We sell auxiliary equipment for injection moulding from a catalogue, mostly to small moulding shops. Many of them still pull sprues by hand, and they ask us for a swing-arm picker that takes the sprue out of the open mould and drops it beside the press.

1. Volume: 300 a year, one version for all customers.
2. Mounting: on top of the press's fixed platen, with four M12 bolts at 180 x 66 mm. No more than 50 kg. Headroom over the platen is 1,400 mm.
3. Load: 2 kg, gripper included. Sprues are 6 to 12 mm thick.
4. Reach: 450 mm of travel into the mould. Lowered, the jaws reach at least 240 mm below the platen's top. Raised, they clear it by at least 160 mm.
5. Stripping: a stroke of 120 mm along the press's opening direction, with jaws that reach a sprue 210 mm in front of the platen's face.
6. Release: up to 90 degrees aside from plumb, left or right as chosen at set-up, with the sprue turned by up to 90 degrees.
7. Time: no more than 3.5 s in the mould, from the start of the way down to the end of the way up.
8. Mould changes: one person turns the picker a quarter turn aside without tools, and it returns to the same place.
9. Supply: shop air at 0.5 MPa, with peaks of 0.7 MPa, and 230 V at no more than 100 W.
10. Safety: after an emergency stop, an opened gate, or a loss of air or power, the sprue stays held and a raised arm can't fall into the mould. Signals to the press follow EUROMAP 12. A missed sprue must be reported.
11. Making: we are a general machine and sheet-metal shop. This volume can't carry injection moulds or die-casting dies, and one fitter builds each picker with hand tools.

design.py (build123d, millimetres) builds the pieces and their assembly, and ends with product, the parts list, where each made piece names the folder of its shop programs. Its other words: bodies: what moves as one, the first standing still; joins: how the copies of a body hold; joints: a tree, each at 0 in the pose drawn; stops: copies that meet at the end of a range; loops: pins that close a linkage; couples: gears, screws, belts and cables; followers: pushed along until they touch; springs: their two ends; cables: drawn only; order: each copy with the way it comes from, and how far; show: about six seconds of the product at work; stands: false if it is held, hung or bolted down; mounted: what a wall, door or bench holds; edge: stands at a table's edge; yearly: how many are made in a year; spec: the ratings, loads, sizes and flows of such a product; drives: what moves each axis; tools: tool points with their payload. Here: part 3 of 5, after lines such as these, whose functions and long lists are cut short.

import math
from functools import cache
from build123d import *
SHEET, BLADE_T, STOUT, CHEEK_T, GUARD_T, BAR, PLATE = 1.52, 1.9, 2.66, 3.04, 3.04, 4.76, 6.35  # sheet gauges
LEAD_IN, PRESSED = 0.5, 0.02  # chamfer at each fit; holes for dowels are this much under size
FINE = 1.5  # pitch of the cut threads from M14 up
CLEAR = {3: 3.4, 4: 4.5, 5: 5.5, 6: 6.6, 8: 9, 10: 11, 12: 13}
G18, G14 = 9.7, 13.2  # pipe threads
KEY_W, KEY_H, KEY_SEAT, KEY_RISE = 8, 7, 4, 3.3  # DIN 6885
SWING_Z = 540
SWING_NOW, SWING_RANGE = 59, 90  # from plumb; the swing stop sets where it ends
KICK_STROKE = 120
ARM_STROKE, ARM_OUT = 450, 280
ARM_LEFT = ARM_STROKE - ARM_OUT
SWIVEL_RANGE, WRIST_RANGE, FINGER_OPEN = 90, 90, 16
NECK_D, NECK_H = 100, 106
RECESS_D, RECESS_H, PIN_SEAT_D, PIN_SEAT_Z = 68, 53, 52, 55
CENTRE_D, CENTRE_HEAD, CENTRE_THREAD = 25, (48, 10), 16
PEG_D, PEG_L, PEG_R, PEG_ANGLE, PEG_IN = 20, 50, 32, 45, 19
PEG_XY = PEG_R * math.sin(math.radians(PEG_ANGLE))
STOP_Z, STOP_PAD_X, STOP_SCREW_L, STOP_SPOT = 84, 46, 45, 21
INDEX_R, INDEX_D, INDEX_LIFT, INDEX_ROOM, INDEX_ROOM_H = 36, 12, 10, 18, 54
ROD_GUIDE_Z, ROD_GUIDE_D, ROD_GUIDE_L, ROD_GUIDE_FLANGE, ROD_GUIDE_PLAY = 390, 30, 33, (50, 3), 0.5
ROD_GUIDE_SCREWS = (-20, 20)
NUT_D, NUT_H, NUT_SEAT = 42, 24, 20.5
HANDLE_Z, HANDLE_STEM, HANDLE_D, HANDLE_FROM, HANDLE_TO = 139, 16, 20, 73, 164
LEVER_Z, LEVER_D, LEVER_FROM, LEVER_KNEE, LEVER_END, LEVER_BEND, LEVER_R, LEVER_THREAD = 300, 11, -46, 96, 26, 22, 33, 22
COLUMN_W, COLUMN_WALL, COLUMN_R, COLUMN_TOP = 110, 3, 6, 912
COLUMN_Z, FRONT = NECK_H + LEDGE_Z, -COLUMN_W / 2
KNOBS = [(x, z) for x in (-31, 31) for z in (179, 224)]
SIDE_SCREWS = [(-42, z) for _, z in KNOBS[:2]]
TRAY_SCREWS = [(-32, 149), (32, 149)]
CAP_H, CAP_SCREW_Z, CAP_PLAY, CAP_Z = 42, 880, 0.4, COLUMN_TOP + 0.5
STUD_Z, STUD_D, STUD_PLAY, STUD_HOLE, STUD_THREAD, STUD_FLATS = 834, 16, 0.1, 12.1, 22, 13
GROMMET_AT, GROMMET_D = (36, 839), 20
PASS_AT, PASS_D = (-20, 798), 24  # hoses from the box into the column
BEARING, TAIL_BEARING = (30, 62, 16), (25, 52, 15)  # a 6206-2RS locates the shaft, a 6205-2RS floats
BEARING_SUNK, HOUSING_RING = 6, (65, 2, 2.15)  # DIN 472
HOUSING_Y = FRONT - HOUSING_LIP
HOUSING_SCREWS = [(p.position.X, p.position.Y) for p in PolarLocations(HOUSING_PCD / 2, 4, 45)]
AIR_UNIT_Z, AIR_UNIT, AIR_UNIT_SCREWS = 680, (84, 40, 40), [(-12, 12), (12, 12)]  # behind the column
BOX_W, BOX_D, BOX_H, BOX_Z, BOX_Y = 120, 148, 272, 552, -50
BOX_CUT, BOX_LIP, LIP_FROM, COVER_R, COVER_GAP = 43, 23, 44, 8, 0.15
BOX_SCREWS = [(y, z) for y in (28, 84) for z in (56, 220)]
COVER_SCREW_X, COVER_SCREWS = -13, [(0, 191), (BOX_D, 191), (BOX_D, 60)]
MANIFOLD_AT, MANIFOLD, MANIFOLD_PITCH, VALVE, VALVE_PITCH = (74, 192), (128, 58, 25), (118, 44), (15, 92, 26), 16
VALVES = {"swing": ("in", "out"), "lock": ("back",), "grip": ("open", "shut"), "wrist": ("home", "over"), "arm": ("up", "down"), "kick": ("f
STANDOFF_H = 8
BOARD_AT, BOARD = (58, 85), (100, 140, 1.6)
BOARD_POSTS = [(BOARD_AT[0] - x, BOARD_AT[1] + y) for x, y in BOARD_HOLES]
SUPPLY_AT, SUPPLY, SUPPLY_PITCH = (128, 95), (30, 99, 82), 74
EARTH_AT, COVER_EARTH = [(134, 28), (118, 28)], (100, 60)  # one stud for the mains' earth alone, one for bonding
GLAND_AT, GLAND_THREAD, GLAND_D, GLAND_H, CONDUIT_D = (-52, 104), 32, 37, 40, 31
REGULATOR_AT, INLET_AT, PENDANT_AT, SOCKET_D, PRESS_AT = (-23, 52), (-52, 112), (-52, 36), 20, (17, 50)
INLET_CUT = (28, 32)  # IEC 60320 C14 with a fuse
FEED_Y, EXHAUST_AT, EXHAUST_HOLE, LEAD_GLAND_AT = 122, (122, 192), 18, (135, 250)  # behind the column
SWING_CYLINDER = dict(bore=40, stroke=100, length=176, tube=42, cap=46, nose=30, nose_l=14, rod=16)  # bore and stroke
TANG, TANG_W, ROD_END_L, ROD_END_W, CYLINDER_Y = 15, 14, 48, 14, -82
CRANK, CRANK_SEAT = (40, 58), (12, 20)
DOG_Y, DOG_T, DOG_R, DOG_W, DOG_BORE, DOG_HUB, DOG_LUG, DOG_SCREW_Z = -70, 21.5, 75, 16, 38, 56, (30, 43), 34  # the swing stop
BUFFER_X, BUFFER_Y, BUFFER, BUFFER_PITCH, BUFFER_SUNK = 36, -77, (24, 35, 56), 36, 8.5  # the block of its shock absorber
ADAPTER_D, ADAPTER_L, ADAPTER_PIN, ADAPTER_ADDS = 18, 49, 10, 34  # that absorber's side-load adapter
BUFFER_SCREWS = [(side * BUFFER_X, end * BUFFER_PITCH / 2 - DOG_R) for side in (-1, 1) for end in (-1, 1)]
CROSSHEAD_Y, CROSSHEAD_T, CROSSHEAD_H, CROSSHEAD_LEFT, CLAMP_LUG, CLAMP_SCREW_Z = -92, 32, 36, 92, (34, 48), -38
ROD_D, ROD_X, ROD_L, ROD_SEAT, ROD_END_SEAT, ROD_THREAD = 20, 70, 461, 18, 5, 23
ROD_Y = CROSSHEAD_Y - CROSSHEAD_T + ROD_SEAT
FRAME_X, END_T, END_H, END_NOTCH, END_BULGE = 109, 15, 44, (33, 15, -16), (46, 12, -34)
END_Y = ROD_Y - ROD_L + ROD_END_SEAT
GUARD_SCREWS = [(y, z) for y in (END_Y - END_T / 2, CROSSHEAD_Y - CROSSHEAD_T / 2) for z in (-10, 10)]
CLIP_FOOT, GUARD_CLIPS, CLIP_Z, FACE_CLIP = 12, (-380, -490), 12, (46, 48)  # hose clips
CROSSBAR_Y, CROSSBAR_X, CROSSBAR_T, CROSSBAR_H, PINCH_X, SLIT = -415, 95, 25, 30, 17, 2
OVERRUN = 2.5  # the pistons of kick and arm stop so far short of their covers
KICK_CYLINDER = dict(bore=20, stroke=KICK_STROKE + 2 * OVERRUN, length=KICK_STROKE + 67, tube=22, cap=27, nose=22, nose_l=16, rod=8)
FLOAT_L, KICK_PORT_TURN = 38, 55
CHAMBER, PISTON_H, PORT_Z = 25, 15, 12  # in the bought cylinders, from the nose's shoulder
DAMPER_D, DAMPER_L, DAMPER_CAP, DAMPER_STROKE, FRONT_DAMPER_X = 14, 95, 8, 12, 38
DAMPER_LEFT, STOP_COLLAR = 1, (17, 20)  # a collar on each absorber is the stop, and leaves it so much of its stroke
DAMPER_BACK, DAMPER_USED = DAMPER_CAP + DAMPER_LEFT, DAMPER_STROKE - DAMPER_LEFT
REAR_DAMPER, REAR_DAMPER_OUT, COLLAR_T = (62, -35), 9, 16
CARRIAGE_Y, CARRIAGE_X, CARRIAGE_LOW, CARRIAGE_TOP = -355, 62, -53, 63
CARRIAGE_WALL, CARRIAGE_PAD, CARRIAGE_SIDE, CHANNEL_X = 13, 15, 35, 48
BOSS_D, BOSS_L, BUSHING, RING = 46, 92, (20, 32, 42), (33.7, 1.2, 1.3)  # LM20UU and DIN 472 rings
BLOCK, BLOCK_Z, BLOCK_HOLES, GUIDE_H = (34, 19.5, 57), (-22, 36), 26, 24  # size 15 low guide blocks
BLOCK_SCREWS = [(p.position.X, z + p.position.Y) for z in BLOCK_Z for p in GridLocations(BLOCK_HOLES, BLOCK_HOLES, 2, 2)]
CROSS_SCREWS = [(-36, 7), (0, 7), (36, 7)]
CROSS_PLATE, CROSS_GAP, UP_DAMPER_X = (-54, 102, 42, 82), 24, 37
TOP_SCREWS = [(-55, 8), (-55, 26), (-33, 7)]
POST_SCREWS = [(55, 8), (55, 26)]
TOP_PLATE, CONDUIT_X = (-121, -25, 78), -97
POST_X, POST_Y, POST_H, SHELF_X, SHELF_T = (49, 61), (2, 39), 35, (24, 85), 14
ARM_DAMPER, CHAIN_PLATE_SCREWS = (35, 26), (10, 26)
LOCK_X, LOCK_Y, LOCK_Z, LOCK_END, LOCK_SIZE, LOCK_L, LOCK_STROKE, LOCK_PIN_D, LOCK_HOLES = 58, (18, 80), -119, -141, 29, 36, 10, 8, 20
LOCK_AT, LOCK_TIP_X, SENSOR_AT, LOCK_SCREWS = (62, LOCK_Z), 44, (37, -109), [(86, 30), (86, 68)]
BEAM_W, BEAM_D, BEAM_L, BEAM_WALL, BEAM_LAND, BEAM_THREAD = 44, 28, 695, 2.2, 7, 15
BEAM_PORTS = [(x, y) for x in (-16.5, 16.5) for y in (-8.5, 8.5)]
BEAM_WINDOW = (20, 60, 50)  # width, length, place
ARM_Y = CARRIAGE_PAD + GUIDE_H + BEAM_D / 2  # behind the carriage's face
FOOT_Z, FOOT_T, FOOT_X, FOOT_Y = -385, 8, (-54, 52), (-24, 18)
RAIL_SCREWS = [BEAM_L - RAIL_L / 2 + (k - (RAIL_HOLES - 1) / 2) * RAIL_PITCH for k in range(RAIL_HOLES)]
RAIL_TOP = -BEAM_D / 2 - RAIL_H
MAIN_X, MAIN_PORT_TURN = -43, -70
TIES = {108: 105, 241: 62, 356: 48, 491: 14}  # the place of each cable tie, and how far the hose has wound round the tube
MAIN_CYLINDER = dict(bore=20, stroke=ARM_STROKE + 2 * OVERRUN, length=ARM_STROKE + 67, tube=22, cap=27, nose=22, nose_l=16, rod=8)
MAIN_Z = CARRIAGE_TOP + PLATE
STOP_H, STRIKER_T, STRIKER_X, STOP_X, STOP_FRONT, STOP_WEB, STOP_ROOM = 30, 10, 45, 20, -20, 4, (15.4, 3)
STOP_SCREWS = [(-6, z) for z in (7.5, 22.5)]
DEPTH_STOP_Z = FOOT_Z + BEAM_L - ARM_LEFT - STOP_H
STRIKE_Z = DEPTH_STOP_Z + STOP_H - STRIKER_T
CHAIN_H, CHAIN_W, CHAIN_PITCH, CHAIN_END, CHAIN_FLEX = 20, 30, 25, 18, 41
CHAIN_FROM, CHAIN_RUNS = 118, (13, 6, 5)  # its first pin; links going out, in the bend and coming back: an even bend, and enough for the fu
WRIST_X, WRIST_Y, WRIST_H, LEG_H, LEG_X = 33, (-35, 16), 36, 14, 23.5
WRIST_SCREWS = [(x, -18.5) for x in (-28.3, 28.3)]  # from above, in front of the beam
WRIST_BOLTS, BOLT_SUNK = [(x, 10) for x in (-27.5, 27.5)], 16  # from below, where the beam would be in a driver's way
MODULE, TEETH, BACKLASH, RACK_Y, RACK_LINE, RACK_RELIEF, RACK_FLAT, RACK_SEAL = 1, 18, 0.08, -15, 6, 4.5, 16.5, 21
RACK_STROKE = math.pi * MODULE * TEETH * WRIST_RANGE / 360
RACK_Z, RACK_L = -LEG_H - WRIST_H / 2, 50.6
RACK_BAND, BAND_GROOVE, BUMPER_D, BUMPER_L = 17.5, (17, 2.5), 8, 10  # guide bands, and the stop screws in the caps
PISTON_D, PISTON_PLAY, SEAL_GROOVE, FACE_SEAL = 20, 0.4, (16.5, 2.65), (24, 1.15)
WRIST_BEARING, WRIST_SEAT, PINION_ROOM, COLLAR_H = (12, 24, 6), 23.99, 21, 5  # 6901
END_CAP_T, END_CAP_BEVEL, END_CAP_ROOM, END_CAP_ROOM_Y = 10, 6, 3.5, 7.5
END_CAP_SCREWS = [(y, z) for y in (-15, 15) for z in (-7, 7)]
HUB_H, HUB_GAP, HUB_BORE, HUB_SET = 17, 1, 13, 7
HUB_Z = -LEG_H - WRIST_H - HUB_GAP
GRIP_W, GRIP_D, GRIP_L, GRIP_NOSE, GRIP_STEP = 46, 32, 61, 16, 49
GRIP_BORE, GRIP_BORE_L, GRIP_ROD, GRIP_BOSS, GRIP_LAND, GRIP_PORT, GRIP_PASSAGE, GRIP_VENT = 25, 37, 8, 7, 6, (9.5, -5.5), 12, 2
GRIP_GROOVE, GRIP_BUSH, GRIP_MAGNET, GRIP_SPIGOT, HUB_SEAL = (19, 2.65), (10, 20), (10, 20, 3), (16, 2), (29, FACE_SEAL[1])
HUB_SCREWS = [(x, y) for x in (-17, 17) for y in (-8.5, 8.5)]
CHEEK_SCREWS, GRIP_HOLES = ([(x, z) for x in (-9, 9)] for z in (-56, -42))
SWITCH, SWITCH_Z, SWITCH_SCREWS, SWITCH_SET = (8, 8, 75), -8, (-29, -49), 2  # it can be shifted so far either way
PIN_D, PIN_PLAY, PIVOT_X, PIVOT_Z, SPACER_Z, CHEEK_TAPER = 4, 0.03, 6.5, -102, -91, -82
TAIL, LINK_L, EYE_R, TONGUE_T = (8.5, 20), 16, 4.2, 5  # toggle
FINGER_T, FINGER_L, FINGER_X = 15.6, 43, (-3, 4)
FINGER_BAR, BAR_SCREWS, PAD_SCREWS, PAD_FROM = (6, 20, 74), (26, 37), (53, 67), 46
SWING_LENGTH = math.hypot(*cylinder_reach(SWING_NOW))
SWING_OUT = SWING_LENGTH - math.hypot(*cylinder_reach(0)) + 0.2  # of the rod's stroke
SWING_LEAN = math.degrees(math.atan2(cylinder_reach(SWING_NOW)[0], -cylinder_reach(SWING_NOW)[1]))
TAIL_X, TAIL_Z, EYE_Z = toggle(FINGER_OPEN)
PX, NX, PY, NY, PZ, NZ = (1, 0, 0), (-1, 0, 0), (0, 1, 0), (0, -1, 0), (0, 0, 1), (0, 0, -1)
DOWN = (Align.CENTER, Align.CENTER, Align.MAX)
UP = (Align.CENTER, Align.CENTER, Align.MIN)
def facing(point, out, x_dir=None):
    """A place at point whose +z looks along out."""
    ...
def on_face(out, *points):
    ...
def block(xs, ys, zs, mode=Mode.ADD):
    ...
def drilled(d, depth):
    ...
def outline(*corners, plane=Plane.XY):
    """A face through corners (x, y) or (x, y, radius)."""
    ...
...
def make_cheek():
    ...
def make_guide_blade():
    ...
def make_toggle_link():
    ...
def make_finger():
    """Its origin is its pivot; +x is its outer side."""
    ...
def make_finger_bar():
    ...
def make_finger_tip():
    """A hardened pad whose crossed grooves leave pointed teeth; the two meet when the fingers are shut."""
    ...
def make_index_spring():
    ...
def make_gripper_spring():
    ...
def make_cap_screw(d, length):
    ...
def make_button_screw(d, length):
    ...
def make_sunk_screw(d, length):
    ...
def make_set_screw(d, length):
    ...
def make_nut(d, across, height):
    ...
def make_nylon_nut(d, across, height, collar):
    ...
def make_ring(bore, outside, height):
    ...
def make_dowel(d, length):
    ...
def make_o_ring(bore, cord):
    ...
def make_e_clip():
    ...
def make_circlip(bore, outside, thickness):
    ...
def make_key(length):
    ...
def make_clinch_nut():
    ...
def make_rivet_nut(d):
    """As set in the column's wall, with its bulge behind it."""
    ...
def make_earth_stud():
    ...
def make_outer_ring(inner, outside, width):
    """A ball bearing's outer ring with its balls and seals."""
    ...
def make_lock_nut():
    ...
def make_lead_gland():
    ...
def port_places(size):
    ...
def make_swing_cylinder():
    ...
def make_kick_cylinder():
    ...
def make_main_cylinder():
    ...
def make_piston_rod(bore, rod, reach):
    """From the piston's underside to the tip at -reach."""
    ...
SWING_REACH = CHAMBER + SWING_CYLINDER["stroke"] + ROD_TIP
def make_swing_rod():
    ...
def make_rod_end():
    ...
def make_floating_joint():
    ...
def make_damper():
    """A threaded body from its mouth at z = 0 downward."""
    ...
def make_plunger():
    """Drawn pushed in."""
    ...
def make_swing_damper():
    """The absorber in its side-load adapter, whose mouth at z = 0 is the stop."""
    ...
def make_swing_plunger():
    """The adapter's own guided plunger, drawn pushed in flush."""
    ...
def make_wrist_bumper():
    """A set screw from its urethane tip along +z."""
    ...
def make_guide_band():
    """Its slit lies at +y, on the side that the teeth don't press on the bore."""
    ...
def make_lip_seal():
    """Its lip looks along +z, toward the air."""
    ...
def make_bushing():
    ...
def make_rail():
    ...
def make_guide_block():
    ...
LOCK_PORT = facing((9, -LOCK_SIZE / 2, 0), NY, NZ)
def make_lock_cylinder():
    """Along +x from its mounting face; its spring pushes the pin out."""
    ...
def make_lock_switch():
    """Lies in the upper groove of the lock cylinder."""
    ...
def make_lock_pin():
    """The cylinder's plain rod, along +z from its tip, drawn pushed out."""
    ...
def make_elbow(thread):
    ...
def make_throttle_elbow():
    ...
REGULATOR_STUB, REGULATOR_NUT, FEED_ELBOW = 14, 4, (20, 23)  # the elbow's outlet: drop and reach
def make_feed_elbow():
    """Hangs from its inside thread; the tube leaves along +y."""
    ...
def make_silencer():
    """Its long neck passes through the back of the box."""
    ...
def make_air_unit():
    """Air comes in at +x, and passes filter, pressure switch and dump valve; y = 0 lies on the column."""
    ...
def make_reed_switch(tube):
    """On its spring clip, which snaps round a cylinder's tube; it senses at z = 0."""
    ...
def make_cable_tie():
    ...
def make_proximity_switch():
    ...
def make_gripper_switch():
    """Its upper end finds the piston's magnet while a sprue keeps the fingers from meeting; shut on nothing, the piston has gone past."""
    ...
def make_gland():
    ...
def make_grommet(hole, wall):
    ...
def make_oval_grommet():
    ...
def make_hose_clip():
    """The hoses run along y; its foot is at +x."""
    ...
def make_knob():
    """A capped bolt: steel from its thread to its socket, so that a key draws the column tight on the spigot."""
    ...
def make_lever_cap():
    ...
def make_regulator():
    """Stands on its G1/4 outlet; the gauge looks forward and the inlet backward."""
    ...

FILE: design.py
@cache
def make_socket(height):
    """A round panel socket with its cap or plug body."""
    with BuildPart() as socket:
        spun((0, -14), (SOCKET_D / 2, -14), (SOCKET_D / 2, 0), (13.5, 0), (13.5, 3), (11.5, 3), (11.5, height / 2), (13, height / 2), (13, height, 1.5), (0, height))
    return socket.part


@cache
def make_mains_inlet():
    x, y = (side / 2 for side in INLET_CUT)
    with BuildPart() as inlet:
        block((-x - 2, x + 2), (-y - 2, y + 2), (-2.5, 0))
        block((-x, x), (-y, y), (0, 22))
        for side in (-1, 1):
            extrude(outline((side * x, SHEET), (side * (x + 0.5), SHEET), (side * x, SHEET + 5), plane=Plane.XZ), 5, both=True)
        block((-12, 12), (-12, 4), (-2.5, 13), Mode.SUBTRACT)
    return inlet.part


FEED_PORT = (MANIFOLD_AT[0] - FEED_Y, MANIFOLD[1] / 2 + 1, -REGULATOR_AT[0] - STANDOFF_H)
EXHAUST_PORT = (MANIFOLD_AT[0] - EXHAUST_AT[0], EXHAUST_AT[1] - MANIFOLD_AT[1], 0)


@cache
def make_manifold():
    """x runs along the row of valves and y along each valve."""
    with BuildPart() as manifold:
        Box(*MANIFOLD, align=UP)
        with on_face(PZ, *[(x, y, MANIFOLD[2]) for x, y in spots((0, 0), MANIFOLD_PITCH)]):
            drilled(CLEAR[4], MANIFOLD[2])
        with on_face(PY, FEED_PORT):
            Cylinder(7.5, 2, align=DOWN)  # collet of the push-in supply port
        with on_face(NZ, EXHAUST_PORT):
            drilled(G14, 11)
    return manifold.part


VALVE_PORTS = (-10, 8)


@cache
def make_valve():
    width, length, height = VALVE
    with BuildPart() as valve:
        block((-width / 2, width / 2), (-length / 2 + 26, length / 2 - 8), (0, height))
        block((0.5 - width / 2, width / 2 - 0.5), (-length / 2, 26 - length / 2), (3, height + 4))
        with on_face(PZ, *[(0, y, height) for y in VALVE_PORTS]):
            Cylinder(5.5, 8, align=UP)
    return valve.part


@cache
def make_power_supply():
    """x is its thickness, y its length and z its height over the chassis."""
    with BuildPart() as supply:
        Box(*SUPPLY, align=UP)
        block((-15, 0), (-SUPPLY[1] / 2, 14 - SUPPLY[1] / 2), (20, SUPPLY[2] - 10), Mode.SUBTRACT)  # terminal strip
        with on_face(NZ, *[(0, side * SUPPLY_PITCH / 2, 0) for side in (-1, 1)]):
            drilled(3, 6)
    return supply.part


def chain_knuckle(z, inner, outer, reach):
    """The two round ears at the pin z, between inner and outer from the chain's middle."""
    for side in (-1, 1):
        with on_face(PY, (0, side * (CHAIN_W / 2 - 2), z)):
            Cylinder(CHAIN_H / 2 + 2.4, 4, mode=Mode.SUBTRACT)
        with on_face(PY, (0, side * (inner + outer) / 2, z)):
            Cylinder(CHAIN_H / 2, outer - inner)
        block((-CHAIN_H / 2, CHAIN_H / 2), (side * inner, side * outer), (z, z + reach))


def chain_fork(z, reach):
    chain_knuckle(z, CHAIN_W / 2 - 1.9, CHAIN_W / 2, reach)
    with on_face(PY, (0, 0, z)):
        Cylinder(2.6, CHAIN_W, mode=Mode.SUBTRACT)


def chain_tongue(z, reach):
    chain_knuckle(z, CHAIN_W / 2 - 4, CHAIN_W / 2 - 2.1, reach)
    with on_face(PY, *[(0, side * (CHAIN_W / 2 - 1.5), z) for side in (-1, 1)]):
        Cylinder(2.5, 2.6)


def chain_frame(length, bars, wall):
    """Two side plates along z, with cross bars between the heights in bars."""
    inside = (4 - CHAIN_W / 2, CHAIN_W / 2 - 4)
    block((-CHAIN_H / 2, CHAIN_H / 2), (-CHAIN_W / 2, CHAIN_W / 2), (0, length))
    block((-CHAIN_H, CHAIN_H), inside, (0, length), Mode.SUBTRACT)
    for side in (-1, 1):
        block((side * CHAIN_H / 2, side * (CHAIN_H / 2 - wall)), inside, bars)


@cache
def make_chain_link():
    with BuildPart() as link:
        chain_frame(CHAIN_PITCH, (7, CHAIN_PITCH - 7), 2.5)
        chain_fork(0, CHAIN_PITCH / 2 + 0.5)
        chain_tongue(CHAIN_PITCH, -CHAIN_PITCH / 2 - 0.5)
    return link.part


@cache
def make_chain_end(knuckle):
    """An end bracket that lies along +z from its pin, with two brass inserts at +x."""
    with BuildPart() as end:
        chain_frame(CHAIN_END, (5, CHAIN_END), 3.5)
        knuckle(0, CHAIN_PITCH / 2 + 0.5)
        with on_face(PX, *[(CHAIN_H / 2, y, CHAIN_HOLD) for y in CHAIN_SCREWS]):
            drilled(3, 3.5)
    return end.part


CHAIN_PINS = [(SHELF_X[1] + STOUT + CHAIN_H / 2, CHAIN_FROM), (-CHAIN_H / 2, FOOT_Z + BEAM_L + TAIL_PIN)]


def chain_shape(lift):
    """The heading of each link, with the arm drawn in by lift; the bend rolls on half as far."""
    (x0, z0), (x1, z1) = CHAIN_PINS
    out, turn, back = CHAIN_RUNS
    start = out - 1 + lift / 2 / CHAIN_PITCH + (lift / ARM_OUT)**6  # it draws tighter at the end of the stroke
    shares = [min(max(k - start, 0), turn + 1) for k in range(out + turn + back)]
    end = lambda bend: [sum(CHAIN_PITCH * f(math.radians(-bend * share)) for share in shares) for f in (math.sin, math.cos)]
    low, high = 20, CHAIN_FLEX
    while high - low > 1e-7:
        bend = (low + high) / 2
        low, high = (bend, high) if math.hypot(*end(bend)) > math.hypot(x1 - x0, z1 + lift - z0) else (low, bend)
    lean = math.degrees(math.atan2(x1 - x0, z1 + lift - z0) - math.atan2(*end(bend)))
    return [lean - bend * share for share in shares]


def chain_bends(lift):
    """The angle at each pin from the second to the last."""
    headings = [*chain_shape(lift), -180]
    return [b - a for a, b in zip(headings, headings[1:])]


def chain_places():
    places, pin = [], Pos(CHAIN_PINS[0][0], 0, CHAIN_PINS[0][1])
    for heading in chain_shape(0):
        places.append(pin * Rot(0, heading, 0))
        pin = Pos((places[-1] * Pos(0, 0, CHAIN_PITCH)).position)
    return places


# ---------------------------------------------------------------- places

SWING = Pos(0, 0, SWING_Z) * Rot(0, SWING_NOW, 0)
CARRIAGE = SWING * Pos(0, CARRIAGE_Y, 0)
ARM = CARRIAGE * Pos(0, ARM_Y, FOOT_Z)
WRIST = ARM * Pos(0, 0, -FOOT_T)
HUB = WRIST * Pos(0, 0, HUB_Z)
GRIPPER = HUB * Pos(0, 0, -HUB_H)
HALVES = [Location(), Rot(0, 0, 180)]
FINGERS = [GRIPPER * half * Pos(PIVOT_X, 0, PIVOT_Z) * Rot(0, -FINGER_OPEN, 0) for half in HALVES]
WRIST_ENDS = [WRIST * Pos(0, RACK_Y, RACK_Z) * Rot(0, turn, 0) * Pos(WRIST_X, 0, 0) for turn in (0, 180)]
RACK = WRIST * facing((-RACK_STROKE / 2, RACK_Y, RACK_Z), PX, NZ)
BOX_AT = Pos(FRONT, BOX_Y, BOX_Z)
CONTROL = BOX_AT * facing((-STANDOFF_H, *BOARD_AT), NX, NY)
MANIFOLD_PLACE = BOX_AT * facing((-STANDOFF_H, *MANIFOLD_AT), NX, NY)
REGULATOR = BOX_AT * Pos(*REGULATOR_AT, BOX_H)
FEED = REGULATOR * Pos(0, 0, -6)
LEAD_GLAND = BOX_AT * facing((0, *LEAD_GLAND_AT), PX, PZ)
AIR_UNIT_AT = Pos(0, -FRONT, AIR_UNIT_Z)
ROD_GUIDE = facing((FRONT, 0, ROD_GUIDE_Z), PX, PZ)
LEVER = Pos(LEVER_FROM, 0, LEVER_Z)
LEVER_TIP = LEVER * Pos(LEVER_KNEE - LEVER_FROM, 0, -LEVER_R) * Rot(0, LEVER_BEND, 0) * facing((LEVER_END, 0, LEVER_R), PX)
HOUSING = facing((0, HOUSING_Y, SWING_Z), PY, PX)
SHAFT = SWING * facing((0, HOUSING_Y, 0), PY, PZ)
SWING_STOP = Pos(0, DOG_Y, SWING_Z)
CRANK_PIN = SWING * facing((CRANK[0], CROSSHEAD_Y, CRANK[1]), PY, PX)
STUD = facing((0, -FRONT - COLUMN_WALL, STUD_Z), NY, PX)
SWING_PIVOT = Pos(0, CYLINDER_Y, STUD_Z) * Rot(0, -SWING_LEAN, 0)
SWING_BARREL = SWING_PIVOT * Pos(0, 0, -TANG - SWING_CYLINDER["length"])
ROD_END = SWING_PIVOT * Pos(0, 0, -SWING_LENGTH)
KICK_BARREL = SWING * facing((0, CROSSBAR_Y - CROSSBAR_T, 0), NY, PX) * Rot(0, 0, KICK_PORT_TURN)
MAIN_BARREL = CARRIAGE * Pos(MAIN_X, ARM_Y, MAIN_Z) * Rot(0, 0, MAIN_PORT_TURN)
LOCK = CARRIAGE * Pos(LOCK_FACE, *LOCK_AT)
DEPTH_STOP = CARRIAGE * Pos(0, ARM_Y + RAIL_TOP, DEPTH_STOP_Z)
REAR_STOP_Y = CARRIAGE_Y - REAR_DAMPER_OUT + DAMPER_L + DAMPER_BACK + KICK_STROKE
REAR_STOP = SWING * Pos(ROD_X, REAR_STOP_Y + COLLAR_T, 0)
FLOAT = CARRIAGE * facing((0, 0, 0), NY)
DAMPERS = [SWING * facing((FRONT_DAMPER_X, CARRIAGE_Y - DAMPER_BACK, 0), PY),
           CARRIAGE * facing((REAR_DAMPER[0], DAMPER_L - REAR_DAMPER_OUT, REAR_DAMPER[1]), PY),
           CARRIAGE * Pos(*ARM_DAMPER, STRIKE_Z - DAMPER_BACK),
           CARRIAGE * facing((UP_DAMPER_X, ARM_Y, FOOT_Z + ARM_OUT + DAMPER_BACK), NZ)]
SWING_DAMPER = facing((-DOG_W / 2, BUFFER_Y, SWING_Z - DOG_R), PX)
CHAIN_ENDS = [CARRIAGE * Pos(x, ARM_Y, z) * turn for (x, z), turn in zip(CHAIN_PINS, (Rot(0, 180, 0), Rot(180, 0, 0)))]
LINKS = [CARRIAGE * Pos(0, ARM_Y, 0) * place for place in chain_places()]
FRONT_BEARING, REAR_BEARING = HOUSING * Pos(0, 0, BEARING_SUNK), HOUSING * Pos(0, 0, TAIL_BEARING_Z)
WRIST_BEARINGS = [WRIST * Pos(0, 0, -LEG_H - WRIST_BEARING[2]), WRIST * Pos(0, 0, -LEG_H - WRIST_H)]

SWING_PISTON = CHAMBER + SWING_CYLINDER["stroke"] - SWING_OUT
SWING_ROD = SWING_BARREL * Pos(0, 0, SWING_PISTON)
KICK_PISTON = CHAMBER + OVERRUN + KICK_STROKE
KICK_REACH = KICK_PISTON + CARRIAGE_Y - FLOAT_L + 12 - CROSSBAR_Y + CROSSBAR_T
MAIN_PISTON = CHAMBER + OVERRUN + ARM_LEFT
MAIN_REACH = MAIN_PISTON + MAIN_Z - FOOT_Z + FOOT_T + 9
EARTHS = [BOX_AT * facing((0, *at), NX) for at in EARTH_AT] + [BOX_AT * facing((-BOX_W - SHEET, *COVER_EARTH), PX)]


def row(frame, out, points):
    return [frame * facing(p, out) for p in points]


def elbows(barrel, size, turns):
    return [barrel * port * Rot(0, 0, turn) for port, turn in zip(port_places(size), turns)]


def over_magnet(barrel, piston, turn, flipped=False):
    """The place of the reed switch that finds the piston there."""
    return barrel * Pos(0, 0, piston + PISTON_H / 2) * Rot(0, 0, turn) * Rot(180 * flipped, 0, 0)


WORLD, ARM_DOWN = Location(), over_magnet(MAIN_BARREL, MAIN_PISTON, 170)
CLIPS = [CARRIAGE * facing((FACE_CLIP[0], 0, FACE_CLIP[1]), NY, NZ), *[SWING * facing((FRAME_X, y, CLIP_Z), NX, NZ) for y in GUARD_CLIPS]]
RING_Y = (BOSS_L - 2 * BUSHING[2]) / 2
AT = {
    "Stop screw": [facing((side * (PEG_XY + PEG_D / 2 + STOP_SCREW_L), PEG_XY, STOP_Z), (side, 0, 0)) for side in (1, -1)],
    "Stop washer": [facing((side * STOP_PAD_X, PEG_XY, STOP_Z), (side, 0, 0)) for side in (1, -1)],
    "Stop nut": [facing((side * (STOP_PAD_X + 2), PEG_XY, STOP_Z), (side, 0, 0)) for side in (1, -1)],
    "Knob": row(WORLD, NY, [(x, FRONT, z) for x, z in KNOBS]),
    "Column screw": row(WORLD, NY, [(x, FRONT, z) for x, z in SIDE_SCREWS]),
    "Yellow bracket screw": row(WORLD, NY, [(x, FRONT - STOUT, z) for x, z in TRAY_SCREWS]),
    "Column cap screw": [facing((0, side * (COLUMN_W / 2 + CAP_PLAY + SHEET), CAP_SCREW_Z), (0, side, 0)) for side in (-1, 1)],
    "Housing screw": row(WORLD, NY, [(x, HOUSING_Y, SWING_Z + z) for x, z in HOUSING_SCREWS]),
    "Buffer screw": row(WORLD, NY, [(x, FRONT - BUFFER[1] + BUFFER_SUNK, SWING_Z + z) for x, z in BUFFER_SCREWS[:2]]),

    "Rivet nut": M6_RIVET_NUTS,
    "Buffer rivet nut": M8_RIVET_NUTS,
    "Rod guide screw": row(ROD_GUIDE, NZ, [(0, y, -ROD_GUIDE_FLANGE[1]) for y in ROD_GUIDE_SCREWS]),
    "Air unit screw": row(AIR_UNIT_AT, PY, [(x, AIR_UNIT[1], z) for x, z in AIR_UNIT_SCREWS]),
    **{name: [at * Pos(0, 0, z) for at in EARTHS] for name, z in (("Earth stud", 0), ("Earth tag", SHEET), ("Earth lock washer", SHEET + 0.8), ("Earth nut", SHEET + 1.3))},
    "Chassis screw": row(BOX_AT, NX, [(-SHEET, y, z) for y, z in BOX_SCREWS]),
    "Clinch nut": [BOX_AT * facing((COVER_SCREW_X, y - SHEET if y else SHEET, z), NY if y else PY) for y, z in COVER_SCREWS],
    "Cover screw": [BOX_AT * facing((COVER_SCREW_X, y + COVER_GAP + SHEET if y else -COVER_GAP - SHEET, z), PY if y else NY) for y, z in COVER_SCREWS],
    "Manifold standoff": row(BOX_AT, NX, [(0, y, z) for y, z in spots(MANIFOLD_AT, MANIFOLD_PITCH)]),
    "Manifold screw": row(BOX_AT, NX, [(-STANDOFF_H - MANIFOLD[2], y, z) for y, z in spots(MANIFOLD_AT, MANIFOLD_PITCH)]),
    "Valve": [MANIFOLD_PLACE * Pos((2.5 - k) * VALVE_PITCH, 0, MANIFOLD[2]) for k in range(len(VALVES))],
    "Board standoff": row(BOX_AT, NX, [(0, y, z) for y, z in BOARD_POSTS]),
    "Board screw": row(BOX_AT, NX, [(-STANDOFF_H - BOARD[2], y, z) for y, z in BOARD_POSTS]),
    "Supply screw": row(BOX_AT, PX, [(0, y, z) for y, z in SUPPLY_SCREWS]),
    "Socket nut": [BOX_AT * Pos(*PENDANT_AT, SHEET), BOX_AT * chamfer_place(*PRESS_AT) * Pos(0, 0, -SHEET - 4)],
    "Gland": [BOX_AT * Pos(*GLAND_AT, BOX_H), CARRIAGE * Pos(CONDUIT_X, ARM_Y, MAIN_Z)],
    "Gland nut": [BOX_AT * Pos(*GLAND_AT, BOX_H - SHEET - 6), CARRIAGE * Pos(CONDUIT_X, ARM_Y, CARRIAGE_TOP - 6)],
    "Pivot clip": [STUD * Pos(0, 0, STUD_L + TANG_W + 0.25) * Rot(0, 0, 180), CRANK_PIN * Pos(0, 0, CRANK_COLLAR + TANG_W + 0.25) * Rot(0, 0, 180 + SWING_NOW)],
    "Swing elbow": elbows(SWING_BARREL, SWING_CYLINDER, (180, 0)),
    "Swing switch": [over_magnet(SWING_BARREL, SWING_PISTON + SWING_OUT, -25), over_magnet(SWING_BARREL, SWING_PISTON, -25, True)],
    "Kick rod": row(SWING, NY, [(x, ROD_Y, 0) for x in (-ROD_X, ROD_X)]),
    "Rod screw": row(SWING, PY, [(x, CROSSHEAD_Y - 8.5, 0) for x in (-ROD_X, ROD_X)]),
    "End plate screw": row(SWING, NY, [(x, END_Y - END_T, 0) for x in (-ROD_X, ROD_X)]),
    "Guard screw": row(SWING, PX, [(FRAME_X + GUARD_T, y, z) for y, z in GUARD_SCREWS]),
    "Hose clip": CLIPS,
    "Clip screw": [clip * Pos(CLIP_FOOT, 0, 3) for clip in CLIPS[1:]],
    "Pinch screw": row(SWING, PZ, [(x * (ROD_X + PINCH_X), y, CROSSBAR_H / 2) for x, y in ((1, REAR_STOP_Y + COLLAR_T / 2), (-1, CROSSBAR_Y - CROSSBAR_T / 2), (1, CROSSBAR_Y - CROSSBAR_T / 2))]),
    "Kick elbow": elbows(KICK_BARREL, KICK_CYLINDER, (180, 0)),
    "Kick switch": [over_magnet(KICK_BARREL, KICK_PISTON, 40), over_magnet(KICK_BARREL, KICK_PISTON - KICK_STROKE, 40, True)],
    "Damper": DAMPERS,
    "Damper plunger": [damper * Pos(0, 0, out) for damper, out in zip(DAMPERS, (DAMPER_LEFT, DAMPER_STROKE, DAMPER_LEFT, DAMPER_STROKE))],
    "Stop collar": [damper * Pos(0, 0, DAMPER_BACK - STOP_COLLAR[1]) for damper in DAMPERS],
    "Damper nut": [SWING * facing((FRONT_DAMPER_X, CROSSBAR_Y - CROSSBAR_T, 0), NY), CARRIAGE * facing((REAR_DAMPER[0], 0, REAR_DAMPER[1]), NY), CARRIAGE * Pos(*ARM_DAMPER, SHELF_Z) * Rot(0, 0, 30),
                   *[CARRIAGE * Pos(UP_DAMPER_X, ARM_Y, z) * Rot(0, 0, 30) for z in (CROSS_Z - 7, CARRIAGE_LOW)]],
    "Bushing": row(CARRIAGE, PY, [(x, y, 0) for y in (RING_Y, BOSS_L / 2) for x in (-ROD_X, ROD_X)]),
    "Circlip": row(CARRIAGE, PY, [(x, y, 0) for y in (RING_Y - RING[1] - 0.05, BOSS_L - RING_Y + 0.05) for x in (-ROD_X, ROD_X)]),
    "Guide block": [CARRIAGE * Pos(0, CARRIAGE_PAD, z) for z in BLOCK_Z],
    "Block screw": row(CARRIAGE, NY, [(x, 4.5, z) for x, z in BLOCK_SCREWS]),
    "Cross plate screw": row(CARRIAGE, NZ, [(x, y, CROSS_Z) for x, y in CROSS_SCREWS]),
    "Cylinder plate screw": row(CARRIAGE, PZ, [(x, y, MAIN_Z) for x, y in TOP_SCREWS]),
    "Post screw": row(CARRIAGE, PZ, [(x, y, SHELF_Z - 5.5) for x, y in POST_SCREWS]),
    "Chain plate screw": row(CARRIAGE, PX, [(SHELF_X[1] + STOUT, y, SHELF_Z - SHELF_T / 2) for y in CHAIN_PLATE_SCREWS]),
    "Chain screw": [end * facing((CHAIN_H / 2 + STOUT, y, CHAIN_HOLD), PX) for end in CHAIN_ENDS for y in CHAIN_SCREWS],
    "Chain link": LINKS,
    "Lock bracket screw": row(CARRIAGE, PZ, [(x, y, CARRIAGE_LOW) for x, y in LOCK_SCREWS]),
    "Lock screw": row(CARRIAGE, NX, [(LOCK_X, y, z) for y, z in LOCK_BOLTS]),
    "Main elbow": elbows(MAIN_BARREL, MAIN_CYLINDER, (-90, 0)),
    "Cable tie": [MAIN_BARREL * Pos(0, 0, z - MAIN_Z) * Rot(0, 0, turn) for z, turn in TIES.items()],
    "Rail screw": row(ARM, NY, [(0, RAIL_TOP + 5.3, z) for z in RAIL_SCREWS]),
    "Foot screw": row(ARM, NZ, [(x, y, -FOOT_T) for x, y in BEAM_PORTS]),
    "Tail screw": row(ARM, PZ, [(x, y, BEAM_L + STOUT) for x, y in BEAM_PORTS[2:]]),
    "Main rod nut": [ARM * Pos(MAIN_X, 0, z) * Rot(0, 0, 30) for z in (0, -FOOT_T - 4)],
    "Depth stop screw": row(DEPTH_STOP, NX, [(-STOP_X, y, z) for y, z in STOP_SCREWS]),
    "Wrist screw": row(ARM, PZ, [(x, y, 0) for x, y in WRIST_SCREWS]),
    "Wrist bolt": row(WRIST, NZ, [(x, y, BOLT_SUNK - LEG_H - WRIST_H) for x, y in WRIST_BOLTS]),
    "Wrist cap": WRIST_ENDS,
    "Wrist cap screw": [end * facing((END_CAP_T - 4.5, y, z), PX) for end in WRIST_ENDS for y, z in END_CAP_SCREWS],
    "Wrist bumper": [end * facing(((RACK_L + RACK_STROKE) / 2 - WRIST_X, 0, 0), PX) for end in WRIST_ENDS],
    "Face seal": [end * facing((-FACE_SEAL[1] / 2, 0, 0), PX) for end in WRIST_ENDS],
    "Piston seal": [RACK * Pos(0, 0, side * (RACK_SEAL + SEAL_GROOVE[1] / 2)) for side in (-1, 1)],
    "Guide band": [RACK * Pos(0, 0, z + 0.05) for z in (-RACK_BAND - BAND_GROOVE[1], RACK_BAND)],
    "Small elbow": [LOCK * LOCK_PORT * Rot(0, 0, 60), GRIPPER * facing((GRIP_PORT[0], GRIP_D / 2, GRIP_PORT[1]), PY, PX)],
    "Wrist elbow": [end * facing((END_CAP_T / 2, WRIST_Y[1] - RACK_Y, 0), PY, (-1, 0, side)) for end, side in zip(WRIST_ENDS, (1.5, -1.5))],
    "Wrist bearing outer": WRIST_BEARINGS,
    "Wrist bearing inner": WRIST_BEARINGS,
    "Hub screw": row(HUB, PZ, [(x, y, -4.5) for x, y in HUB_SCREWS]),
    "Cheek": [GRIPPER * half * Pos(0, -GRIP_NOSE / 2, 0) for half in HALVES],
    "Cheek screw": row(GRIPPER, NY, [(x, -GRIP_NOSE / 2 - CHEEK_T, z) for x, z in CHEEK_SCREWS]),
    "Blade screw": row(GRIPPER, PY, [(x, GRIP_NOSE / 2 + CHEEK_T + BLADE_T, z) for x, z in CHEEK_SCREWS]),
    "Pivot pin": row(GRIPPER, PY, [(x, -11, z) for x, z in CHEEK_PINS]),
    "Switch screw": row(GRIPPER, PX, [(GRIP_W / 2 + SWITCH[0] - 3, 0, z) for z in SWITCH_SCREWS]),
    "Toggle link": [GRIPPER * half * facing((TAIL_X / 2, -TONGUE_T / 2 - 0.15, (TAIL_Z + EYE_Z) / 2), NY, (TAIL_X, 0, TAIL_Z - EYE_Z)) for half in HALVES],
    "Link pin": [*[finger * facing((TAIL[0], -7.4, TAIL[1]), PY) for finger in FINGERS], GRIPPER * facing((0, -7, EYE_Z), PY)],
    "Finger": FINGERS,
    "Finger bar": [finger * Pos(FINGER_X[1], 0, 0) for finger in FINGERS],
    "Finger tip": [finger * Pos(FINGER_X[1], 0, 0) for finger in FINGERS],
    "Finger screw": [finger * facing((FINGER_X[1] + FINGER_BAR[0], 0, -z), PX) for finger in FINGERS for z in BAR_SCREWS + PAD_SCREWS],
}

if __name__ == "__main__":
    assembly = Compound(children=[
        Location() * make_pedestal(),  # Pedestal-1
        *[at * make_set_screw(10, STOP_SCREW_L) for at in AT["Stop screw"]],  # Stop screw
        *[at * make_ring(10.5, 20, 2) for at in AT["Stop washer"]],  # Stop washer
        *[at * make_nut(10, 16, 8.4) for at in AT["Stop nut"]],  # Stop nut
        Pos(0, 0, PIN_SEAT_Z) * make_centre_pin(),  # Centre pin-1
        Pos(CENTRE_D / 2 - KEY_SEAT, 0, CENTRE_KEY_Z) * make_key(CENTRE_KEY_L),  # Centre key-1
        Pos(0, 0, NECK_H) * make_swivel(),  # Swivel-1
        Pos(PEG_XY, PEG_XY, NECK_H + PEG_IN - PEG_L) * make_dowel(PEG_D, PEG_L),  # Stop peg-1
        Pos(0, 0, NECK_H + NUT_SEAT) * make_lever_nut(),  # Lever nut-1
        facing((HANDLE_ROOT, 0, HANDLE_Z), PX) * make_handle(),  # Handle-1
        Pos(-INDEX_R, 0, NECK_H) * make_index_nose(),  # Index nose-1
        Pos(-INDEX_R, 0, INDEX_ROD_Z) * make_index_rod(),  # Index rod-1
        Pos(-INDEX_R, 0, INDEX_ROD_Z) * make_index_spring(),  # Index spring-1
        LEVER * make_index_lever(),  # Index lever-1
        ROD_GUIDE * make_rod_guide(),  # Rod guide-1
        *[at * make_button_screw(4, 8) for at in AT["Rod guide screw"]],  # Rod guide screw
        LEVER_TIP * make_lever_cap(),  # Lever cap-1
        Pos(0, 0, COLUMN_Z) * make_column(),  # Column-1
        *[at * make_rivet_nut(6) for at in AT["Rivet nut"]],  # Rivet nut
        *[at * make_rivet_nut(8) for at in AT["Buffer rivet nut"]],  # Buffer rivet nut
        Pos(0, 0, CAP_Z) * make_column_cap(),  # Column cap-1
        *[at * make_button_screw(3, 6) for at in AT["Column cap screw"]],  # Column cap screw
        *[at * make_knob() for at in AT["Knob"]],  # Knob
        *[at * make_cap_screw(4, 12) for at in AT["Column screw"]],  # Column screw
        Pos(0, FRONT, COLUMN_Z) * make_yellow_bracket(),  # Yellow bracket-1
        *[at * make_cap_screw(6, 20) for at in AT["Yellow bracket screw"]],  # Yellow bracket screw
        facing((GROMMET_AT[0], FRONT, GROMMET_AT[1]), NY) * make_grommet(GROMMET_D, COLUMN_WALL),  # Grommet-1
        BOX_AT * make_box_chassis(),  # Box chassis-1
        BOX_AT * make_box_cover(),  # Box cover-1
        *[at * make_button_screw(6, 16) for at in AT["Chassis screw"]],  # Chassis screw
        *[at * make_clinch_nut() for at in AT["Clinch nut"]],  # Clinch nut
        *[at * make_button_screw(5, 6) for at in AT["Cover screw"]],  # Cover screw
        facing((FRONT - SHEET, *PASS_AT), NX) * make_grommet(PASS_D, COLUMN_WALL + SHEET),  # Box grommet-1
        *[at * make_ring(4, 7.1, STANDOFF_H) for at in AT["Manifold standoff"]],  # Manifold standoff
        MANIFOLD_PLACE * make_manifold(),  # Manifold-1
        *[at * make_valve() for at in AT["Valve"]],  # Valve
        *[at * make_cap_screw(4, 30) for at in AT["Manifold screw"]],  # Manifold screw
        *[at * make_ring(3, 4.2, STANDOFF_H) for at in AT["Board standoff"]],  # Board standoff
        CONTROL * make_control_board(),  # Control board-1
        *[at * make_button_screw(3, 6) for at in AT["Board screw"]],  # Board screw
        BOX_AT * facing((-SHEET, *SUPPLY_AT), NX, NY) * make_power_supply(),  # Power supply-1
        *[at * make_button_screw(3, 6) for at in AT["Supply screw"]],  # Supply screw
        *[at * make_earth_stud() for at in AT["Earth stud"]],  # Earth stud
        *[at * make_ring(4.3, 9, 0.8) for at in AT["Earth tag"]],  # Earth tag
        *[at * make_ring(4.3, 8, 0.5) for at in AT["Earth lock washer"]],  # Earth lock washer
        *[at * make_nut(4, 7, 3.2) for at in AT["Earth nut"]],  # Earth nut
        BOX_AT * Pos(*INLET_AT, 0) * make_mains_inlet(),  # Mains inlet-1
        BOX_AT * facing((*PENDANT_AT, 0), NZ) * make_socket(6),  # Pendant socket-1
        BOX_AT * chamfer_place(*PRESS_AT) * make_socket(30),  # Press socket-1
        *[at * make_nut(SOCKET_D, 24, 4) for at in AT["Socket nut"]],  # Socket nut
        REGULATOR * make_regulator(),  # Regulator-1
        REGULATOR * Pos(0, 0, -SHEET - REGULATOR_NUT) * make_nut(G14, 17, REGULATOR_NUT),  # Regulator nut-1
        FEED * make_feed_elbow(),  # Feed elbow-1
        MANIFOLD_PLACE * facing(EXHAUST_PORT, NZ) * make_silencer(),  # Silencer-1
        AIR_UNIT_AT * make_air_unit(),  # Air unit-1
        *[at * make_cap_screw(6, 55) for at in AT["Air unit screw"]],  # Air unit screw
        LEAD_GLAND * make_lead_gland(),  # Lead gland-1
        LEAD_GLAND * Pos(0, 0, -SHEET - 5) * make_nut(12, 15, 5),  # Lead gland nut-1
        *[at * make_gland() for at in AT["Gland"]],  # Gland
        *[at * make_nut(GLAND_THREAD, 37, 6) for at in AT["Gland nut"]],  # Gland nut
        HOUSING * make_bearing_housing(),  # Bearing housing-1
        *[at * make_button_screw(6, 25) for at in AT["Housing screw"]],  # Housing screw
        FRONT_BEARING * make_outer_ring(40, *BEARING[1:]),  # Swing bearing outer-1
        FRONT_BEARING * make_ring(BEARING[0], 40, BEARING[2]),  # Swing bearing inner-1
        FRONT_BEARING * Pos(0, 0, -HOUSING_RING[1] - 0.05) * make_circlip(55, *HOUSING_RING[:2]),  # Housing circlip-1
        REAR_BEARING * make_outer_ring(33.6, *TAIL_BEARING[1:]),  # Tail bearing outer-1
        REAR_BEARING * make_ring(TAIL_BEARING[0], 33.6, TAIL_BEARING[2]),  # Tail bearing inner-1
        SHAFT * make_swing_shaft(),  # Swing shaft-1
        SHAFT * Pos(0, 0, BEARING_SHOULDER) * make_bearing_spacer(),  # Bearing spacer-1
        SHAFT * Pos(0, 0, TAIL_BEARING_Z + TAIL_BEARING[2]) * make_lock_nut(),  # Shaft nut-1
        SHAFT * Pos(BEARING[0] / 2 - KEY_SEAT, 0, -SHAFT_COLLAR - CROSSHEAD_T / 2) * make_key(SHAFT_KEY_L),  # Shaft key-1
        STUD * make_cylinder_stud(),  # Cylinder stud-1
        facing((0, -FRONT, STUD_Z), PY) * make_ring(13, 24, 2.5),  # Stud washer-1
        facing((0, 2.5 - FRONT, STUD_Z), PY) * make_nylon_nut(12, 18, 10.8, 3.6),  # Stud nut-1
        Pos(-BUFFER_X, FRONT, SWING_Z - DOG_R) * make_buffer_block(),  # Buffer block-1
        *[at * make_cap_screw(8, 40) for at in AT["Buffer screw"]],  # Buffer screw
        SWING_DAMPER * make_swing_damper(),  # Swing damper-1
        SWING_DAMPER * make_swing_plunger(),  # Swing plunger-1
        facing((-BUFFER_X - BUFFER[0] / 2, BUFFER_Y, SWING_Z - DOG_R), NX, PZ) * make_nut(ADAPTER_D, 24, 6),  # Swing damper nut-1
        SWING_STOP * make_swing_stop(),  # Swing stop-1
        SWING_STOP * facing((-DOG_LUG[0] / 2, -DOG_T / 2, DOG_SCREW_Z), NX) * make_cap_screw(8, 25),  # Swing stop screw-1
        SWING_BARREL * make_swing_cylinder(),  # Swing cylinder-1
        SWING_ROD * make_swing_rod(),  # Swing rod-1
        ROD_END * make_rod_end(),  # Rod end-1
        SWING_ROD * Pos(0, 0, -SWING_REACH - 5) * make_nut(10, 16, 5),  # Rod end nut-1
        *[at * make_elbow(G18) for at in AT["Swing elbow"]],  # Swing elbow
        *[at * make_reed_switch(SWING_CYLINDER["tube"]) for at in AT["Swing switch"]],  # Swing switch
        *[at * make_e_clip() for at in AT["Pivot clip"]],  # Pivot clip
        SWING * Pos(0, CROSSHEAD_Y, 0) * make_crosshead(),  # Crosshead-1
        CRANK_PIN * make_crank_pin(),  # Crank pin-1
        CRANK_PIN * facing((0, 0, 6.5 - CROSSHEAD_T), NZ) * make_cap_screw(6, 16),  # Crank screw-1
        SWING * facing((CLAMP_LUG[0] / 2, CROSSHEAD_Y - CROSSHEAD_T / 2, CLAMP_SCREW_Z), PX) * make_cap_screw(8, 30),  # Crosshead screw-1
        *[at * make_kick_rod() for at in AT["Kick rod"]],  # Kick rod
        *[at * make_cap_screw(8, 25) for at in AT["Rod screw"]],  # Rod screw
        SWING * Pos(0, END_Y, 0) * make_end_plate(),  # End plate-1
        *[at * make_sunk_screw(8, 30) for at in AT["End plate screw"]],  # End plate screw
        SWING * Pos(FRAME_X, 0, 0) * make_guard(),  # Guard-1
        *[at * make_button_screw(5, 12) for at in AT["Guard screw"]],  # Guard screw
        *[at * make_hose_clip() for at in AT["Hose clip"]],  # Hose clip
        *[at * make_button_screw(3, 6) for at in AT["Clip screw"]],  # Clip screw
        CLIPS[0] * Pos(CLIP_FOOT, 0, 3) * make_button_screw(3, 8),  # Face clip screw-1
        SWING * Pos(0, CROSSBAR_Y, 0) * make_crossbar(),  # Crossbar-1
        REAR_STOP * make_rear_stop(),  # Rear stop-1
        *[at * make_cap_screw(6, 30) for at in AT["Pinch screw"]],  # Pinch screw
        KICK_BARREL * make_kick_cylinder(),  # Kick cylinder-1
        KICK_BARREL * Pos(0, 0, KICK_PISTON) * make_piston_rod(KICK_CYLINDER["bore"], KICK_CYLINDER["rod"], KICK_REACH),  # Kick piston rod-1
        *[at * make_elbow(G18) for at in AT["Kick elbow"]],  # Kick elbow
        *[at * make_reed_switch(KICK_CYLINDER["tube"]) for at in AT["Kick switch"]],  # Kick switch
        FLOAT * make_floating_joint(),  # Floating joint-1
        FLOAT * Pos(0, 0, FLOAT_L) * make_nut(8, 13, 4),  # Kick rod nut-1
        *[at * make_damper() for at in AT["Damper"]],  # Damper
        *[at * make_plunger() for at in AT["Damper plunger"]],  # Damper plunger
        *[at * make_ring(DAMPER_D, *STOP_COLLAR) for at in AT["Stop collar"]],  # Stop collar
        *[at * make_nut(DAMPER_D, 21, 7) for at in AT["Damper nut"]],  # Damper nut
        CARRIAGE * make_carriage(),  # Carriage-1
        *[at * make_bushing() for at in AT["Bushing"]],  # Bushing
        *[at * make_circlip(28, *RING[:2]) for at in AT["Circlip"]],  # Circlip
        *[at * make_guide_block() for at in AT["Guide block"]],  # Guide block
        *[at * make_cap_screw(4, 16) for at in AT["Block screw"]],  # Block screw
        CARRIAGE * Pos(0, 0, CARRIAGE_LOW) * make_cross_plate(),  # Cross plate-1
        *[at * make_cap_screw(5, 16) for at in AT["Cross plate screw"]],  # Cross plate screw
        CARRIAGE * Pos(0, 0, CARRIAGE_TOP) * make_cylinder_plate(),  # Cylinder plate-1
        *[at * make_cap_screw(5, 16) for at in AT["Cylinder plate screw"]],  # Cylinder plate screw
        CARRIAGE * Pos(0, 0, CARRIAGE_TOP) * make_damper_post(),  # Damper post-1
        *[at * make_cap_screw(5, 40) for at in AT["Post screw"]],  # Post screw
        CARRIAGE * Pos(SHELF_X[1], 0, 0) * make_chain_plate(),  # Chain plate-1
        *[at * make_button_screw(4, 10) for at in AT["Chain plate screw"]],  # Chain plate screw
        CHAIN_ENDS[0] * make_chain_end(chain_tongue),  # Chain foot-1
        *[at * make_chain_link() for at in AT["Chain link"]],  # Chain link
        CHAIN_ENDS[1] * make_chain_end(chain_fork),  # Chain head-1
        *[at * make_button_screw(3, 6) for at in AT["Chain screw"]],  # Chain screw
        CARRIAGE * make_lock_bracket(),  # Lock bracket-1
        *[at * make_cap_screw(5, 12) for at in AT["Lock bracket screw"]],  # Lock bracket screw
        CARRIAGE * facing((LOCK_X + BAR, *LOCK_AT), PX, PY) * make_lock_guide(),  # Lock guide-1
        LOCK * make_lock_cylinder(),  # Lock cylinder-1
        LOCK * make_lock_switch(),  # Lock switch-1

        CARRIAGE * facing((LOCK_TIP_X, *LOCK_AT), PX) * make_lock_pin(),  # Lock pin-1
        *[at * make_button_screw(4, 20) for at in AT["Lock screw"]],  # Lock screw
        CARRIAGE * facing((FOOT_X[1] + 1, *SENSOR_AT), PX) * make_proximity_switch(),  # Arm up switch-1
        CARRIAGE * facing((LOCK_X + BAR, *SENSOR_AT), PX) * make_nut(8, 13, 4),  # Switch nut-1
        MAIN_BARREL * make_main_cylinder(),  # Main cylinder-1
        MAIN_BARREL * Pos(0, 0, MAIN_PISTON) * make_piston_rod(MAIN_CYLINDER["bore"], MAIN_CYLINDER["rod"], MAIN_REACH),  # Main rod-1
        CARRIAGE * Pos(MAIN_X, ARM_Y, CARRIAGE_TOP - 7) * Rot(0, 0, 30) * make_nut(MAIN_CYLINDER["nose"], 27, 7),  # Nose nut-1
        *[at * make_elbow(G18) for at in AT["Main elbow"]],  # Main elbow
        ARM_DOWN * make_reed_switch(MAIN_CYLINDER["tube"]),  # Arm down switch-1
        *[at * make_cable_tie() for at in AT["Cable tie"]],  # Cable tie
        ARM * make_beam(),  # Beam-1
        ARM * facing((0, BEAM_D / 2, BEAM_WINDOW[2]), PY, PZ) * make_oval_grommet(),  # Beam grommet-1
        ARM * make_rail(),  # Rail-1
        *[at * make_cap_screw(4, 16) for at in AT["Rail screw"]],  # Rail screw
        ARM * make_foot_plate(),  # Foot plate-1
        *[at * make_sunk_screw(5, 20) for at in AT["Foot screw"]],  # Foot screw
        *[at * make_nut(8, 13, 4) for at in AT["Main rod nut"]],  # Main rod nut
        ARM * Pos(0, 0, BEAM_L) * make_tail_bracket(),  # Tail bracket-1
        *[at * make_cap_screw(5, 16) for at in AT["Tail screw"]],  # Tail screw
        DEPTH_STOP * make_depth_stop(),  # Depth stop-1
        *[at * make_cap_screw(6, 30) for at in AT["Depth stop screw"]],  # Depth stop screw
        WRIST * make_wrist_housing(),  # Wrist housing-1
        *[at * make_cap_screw(5, 16) for at in AT["Wrist screw"]],  # Wrist screw
        *[at * make_cap_screw(4, 40) for at in AT["Wrist bolt"]],  # Wrist bolt
        *[at * make_wrist_cap() for at in AT["Wrist cap"]],  # Wrist cap
        *[at * make_cap_screw(4, 12) for at in AT["Wrist cap screw"]],  # Wrist cap screw
        *[at * make_wrist_bumper() for at in AT["Wrist bumper"]],  # Wrist bumper
        *[at * make_o_ring(21, 1.5) for at in AT["Face seal"]],  # Face seal
        RACK * make_wrist_piston(),  # Wrist piston-1
        *[at * make_o_ring(16.5, 2) for at in AT["Piston seal"]],  # Piston seal
        *[at * make_guide_band() for at in AT["Guide band"]],  # Guide band
        *[at * make_throttle_elbow() for at in AT["Wrist elbow"]],  # Wrist elbow
        *[at * make_elbow(5) for at in AT["Small elbow"]],  # Small elbow
        *[at * make_outer_ring(15.8, *WRIST_BEARING[1:]) for at in AT["Wrist bearing outer"]],  # Wrist bearing outer
        *[at * make_ring(WRIST_BEARING[0], 15.8, WRIST_BEARING[2]) for at in AT["Wrist bearing inner"]],  # Wrist bearing inner
        WRIST * Pos(0, 0, RACK_Z) * make_wrist_pinion(),  # Wrist pinion-1
        WRIST * Pos(0, 0, -LEG_H) * make_wrist_collar(),  # Wrist collar-1
        WRIST * Pos(0, 0, COLLAR_H - LEG_H) * make_cap_screw(5, 12),  # Collar screw-1
        HUB * make_gripper_hub(),  # Gripper hub-1
        HUB * facing((0, PINION_FLAT + 10, -HUB_SET), PY) * make_set_screw(5, 10),  # Hub set screw-1
        *[at * make_cap_screw(4, 20) for at in AT["Hub screw"]],  # Hub screw
        GRIPPER * make_gripper_body(),  # Gripper body-1
        GRIPPER * Pos(0, 0, -HUB_SEAL[1] / 2) * make_o_ring(26, 1.5),  # Hub seal-1
        GRIPPER * Pos(0, 0, -GRIP_L) * make_ring(GRIP_ROD, GRIP_BUSH[0] + PRESSED, GRIP_BUSH[1]),  # Rod bush-1
        GRIPPER * make_gripper_piston(),  # Gripper piston-1
        GRIPPER * Pos(0, 0, -GRIP_BOSS - GRIP_LAND / 2) * make_lip_seal(),  # Gripper seal-1
        GRIPPER * Pos(0, 0, -GRIP_BOSS) * make_ring(*GRIP_MAGNET),  # Gripper magnet-1
        GRIPPER * Pos(0, 0, -GRIP_BORE_L) * make_gripper_spring(),  # Gripper spring-1
        *[at * make_cheek() for at in AT["Cheek"]],  # Cheek
        *[at * make_button_screw(4, 10) for at in AT["Cheek screw"]],  # Cheek screw
        GRIPPER * Pos(0, GRIP_NOSE / 2 + CHEEK_T, 0) * make_guide_blade(),  # Guide blade-1
        *[at * make_button_screw(4, 12) for at in AT["Blade screw"]],  # Blade screw
        *[at * make_dowel(PIN_D, 22) for at in AT["Pivot pin"]],  # Pivot pin
        GRIPPER * Pos(GRIP_W / 2, 0, 0) * make_gripper_switch(),  # Gripper switch-1
        *[at * make_cap_screw(3, 10) for at in AT["Switch screw"]],  # Switch screw
        *[at * make_toggle_link() for at in AT["Toggle link"]],  # Toggle link
        *[at * make_dowel(PIN_D, 14) for at in AT["Link pin"]],  # Link pin
        *[at * make_finger() for at in AT["Finger"]],  # Finger
        *[at * make_finger_bar() for at in AT["Finger bar"]],  # Finger bar
        *[at * make_finger_tip() for at in AT["Finger tip"]],  # Finger tip
        *[at * make_cap_screw(4, 10) for at in AT["Finger screw"]],  # Finger screw
    ])


# ---------------------------------------------------------------- product

def every(*names):
    """All copies of the pieces named."""
    return [copy for name in names for copy in ([name] if name[-1].isdigit() else [f"{name}-{k + 1}" for k in range(len(AT.get(name, [0])))])]


def some(name, *numbers):
    return [f"{name}-{k}" for k in numbers]


def point(frame, *p):
    return [round(v, 3) for v in (frame * Pos(*p)).position]


def way(frame, v):
    return [round(c, 6) for c in Vector(v).normalized().transform(Matrix(frame.wrapped.Transformation()), is_direction=True)]


def male(d, pitch, start, end):
    return {"male": True, "d": d, "pitch": pitch, "from": list(start), "to": list(end)}


def female(d, pitch, start, end):
    return {"male": False, "d": d, "pitch": pitch, "from": list(start), "to": list(end)}


def made(name, material, finish, **more):
    return {name: {"folder": name.lower().replace(" ", "_"), "material": material, "finish": finish, **more}}


def unit(name, finish, material, grams, *threads):
    return {"bought": name, "finish": finish, "material": material, "grams": grams, **({"threads": list(threads)} if threads else {})}


def cylinder_threads(size):
    ports = [female(G18, 0.907, point(p, 0, 0, 0), point(p, 0, 0, -6.5)) for p in port_places(size)]
    return [*ports, male(size["nose"], FINE, (0, 0, 0), (0, 0, -size["nose_l"]))]


def put(copies, frame=WORLD, side=PZ, travel=40, **more):
    return {"put": every(*copies.split(", ")) if isinstance(copies, str) else copies, "from": way(frame, side), "travel": travel, **more}


def led_in(copies, *moves):
    return {"put": every(*copies.split(", ")), "path": [list(move) for move in moves]}


def first(copies):
    return {"put": every(*copies.split(", "))}


def fit(group, frame, side, travel):
    return {"put": ["@" + group], "from": way(frame, side), "travel": travel}


def lead(d, finish, *stretches):
    """A hose or cable through stretches (body, frame, points), smooth from each point to the next."""
    stations = [(body, Vector(point(frame, *p))) for body, frame, *points in stretches for p in points]
    steps = [b[1] - a[1] for a, b in zip(stations, stations[1:])]
    ways = [w.normalized() for w in (steps[0], *[a / a.length**2 + b / b.length**2 for a, b in zip(steps, steps[1:])], steps[-1])]
    return {"d": d, "finish": finish, "through": [[body, list(p), [round(c, 4) for c in w]] for (body, p), w in zip(stations, ways)]}


ALU, STEEL, TURNED, DC01 = "aluminium 6061-T6", "mild steel S235", "free-cutting steel 11SMnPb30", "steel DC01"
WHITE, BRIGHT, DARK, BLACK = "#dfe9ec paint", "aluminium", "#3a383e paint", "black plastic"
SWING_UNIT = "air cylinder 40 x 100 with cushions, magnet, rear pivot and tapped rod"
KICK_UNIT, MAIN_UNIT = "air cylinder 20 x 125 with magnet", "air cylinder 20 x 455 with magnet and long rod"
LOCK_UNIT = "compact air cylinder 16 x 10, extended by its spring, with long plain rod and reed switch 24 V"
DAMPER_UNIT = "hydraulic shock absorber M14 x 1.5, 12 mm stroke, 15 J"
SWING_DAMPER_UNIT = "hydraulic shock absorber, 12 mm stroke, 15 J, in a side-load adapter M18 x 1.5 for 25 degrees with positive stop"
GUIDE_UNIT = "linear guide size 15, rail 690 with two blocks"
VALVE_UNIT = "valve terminal with five 5/3 closed-centre valves and one 3/2 valve that vents at rest, coils 24 V 2.5 W, common exhaust G1/4"
BEARING_UNIT, CHAIN_UNIT = "ball bearing 6206-2RS", "cable chain 20 x 30, pitch 25, with pivoting end brackets and M3 brass inserts"
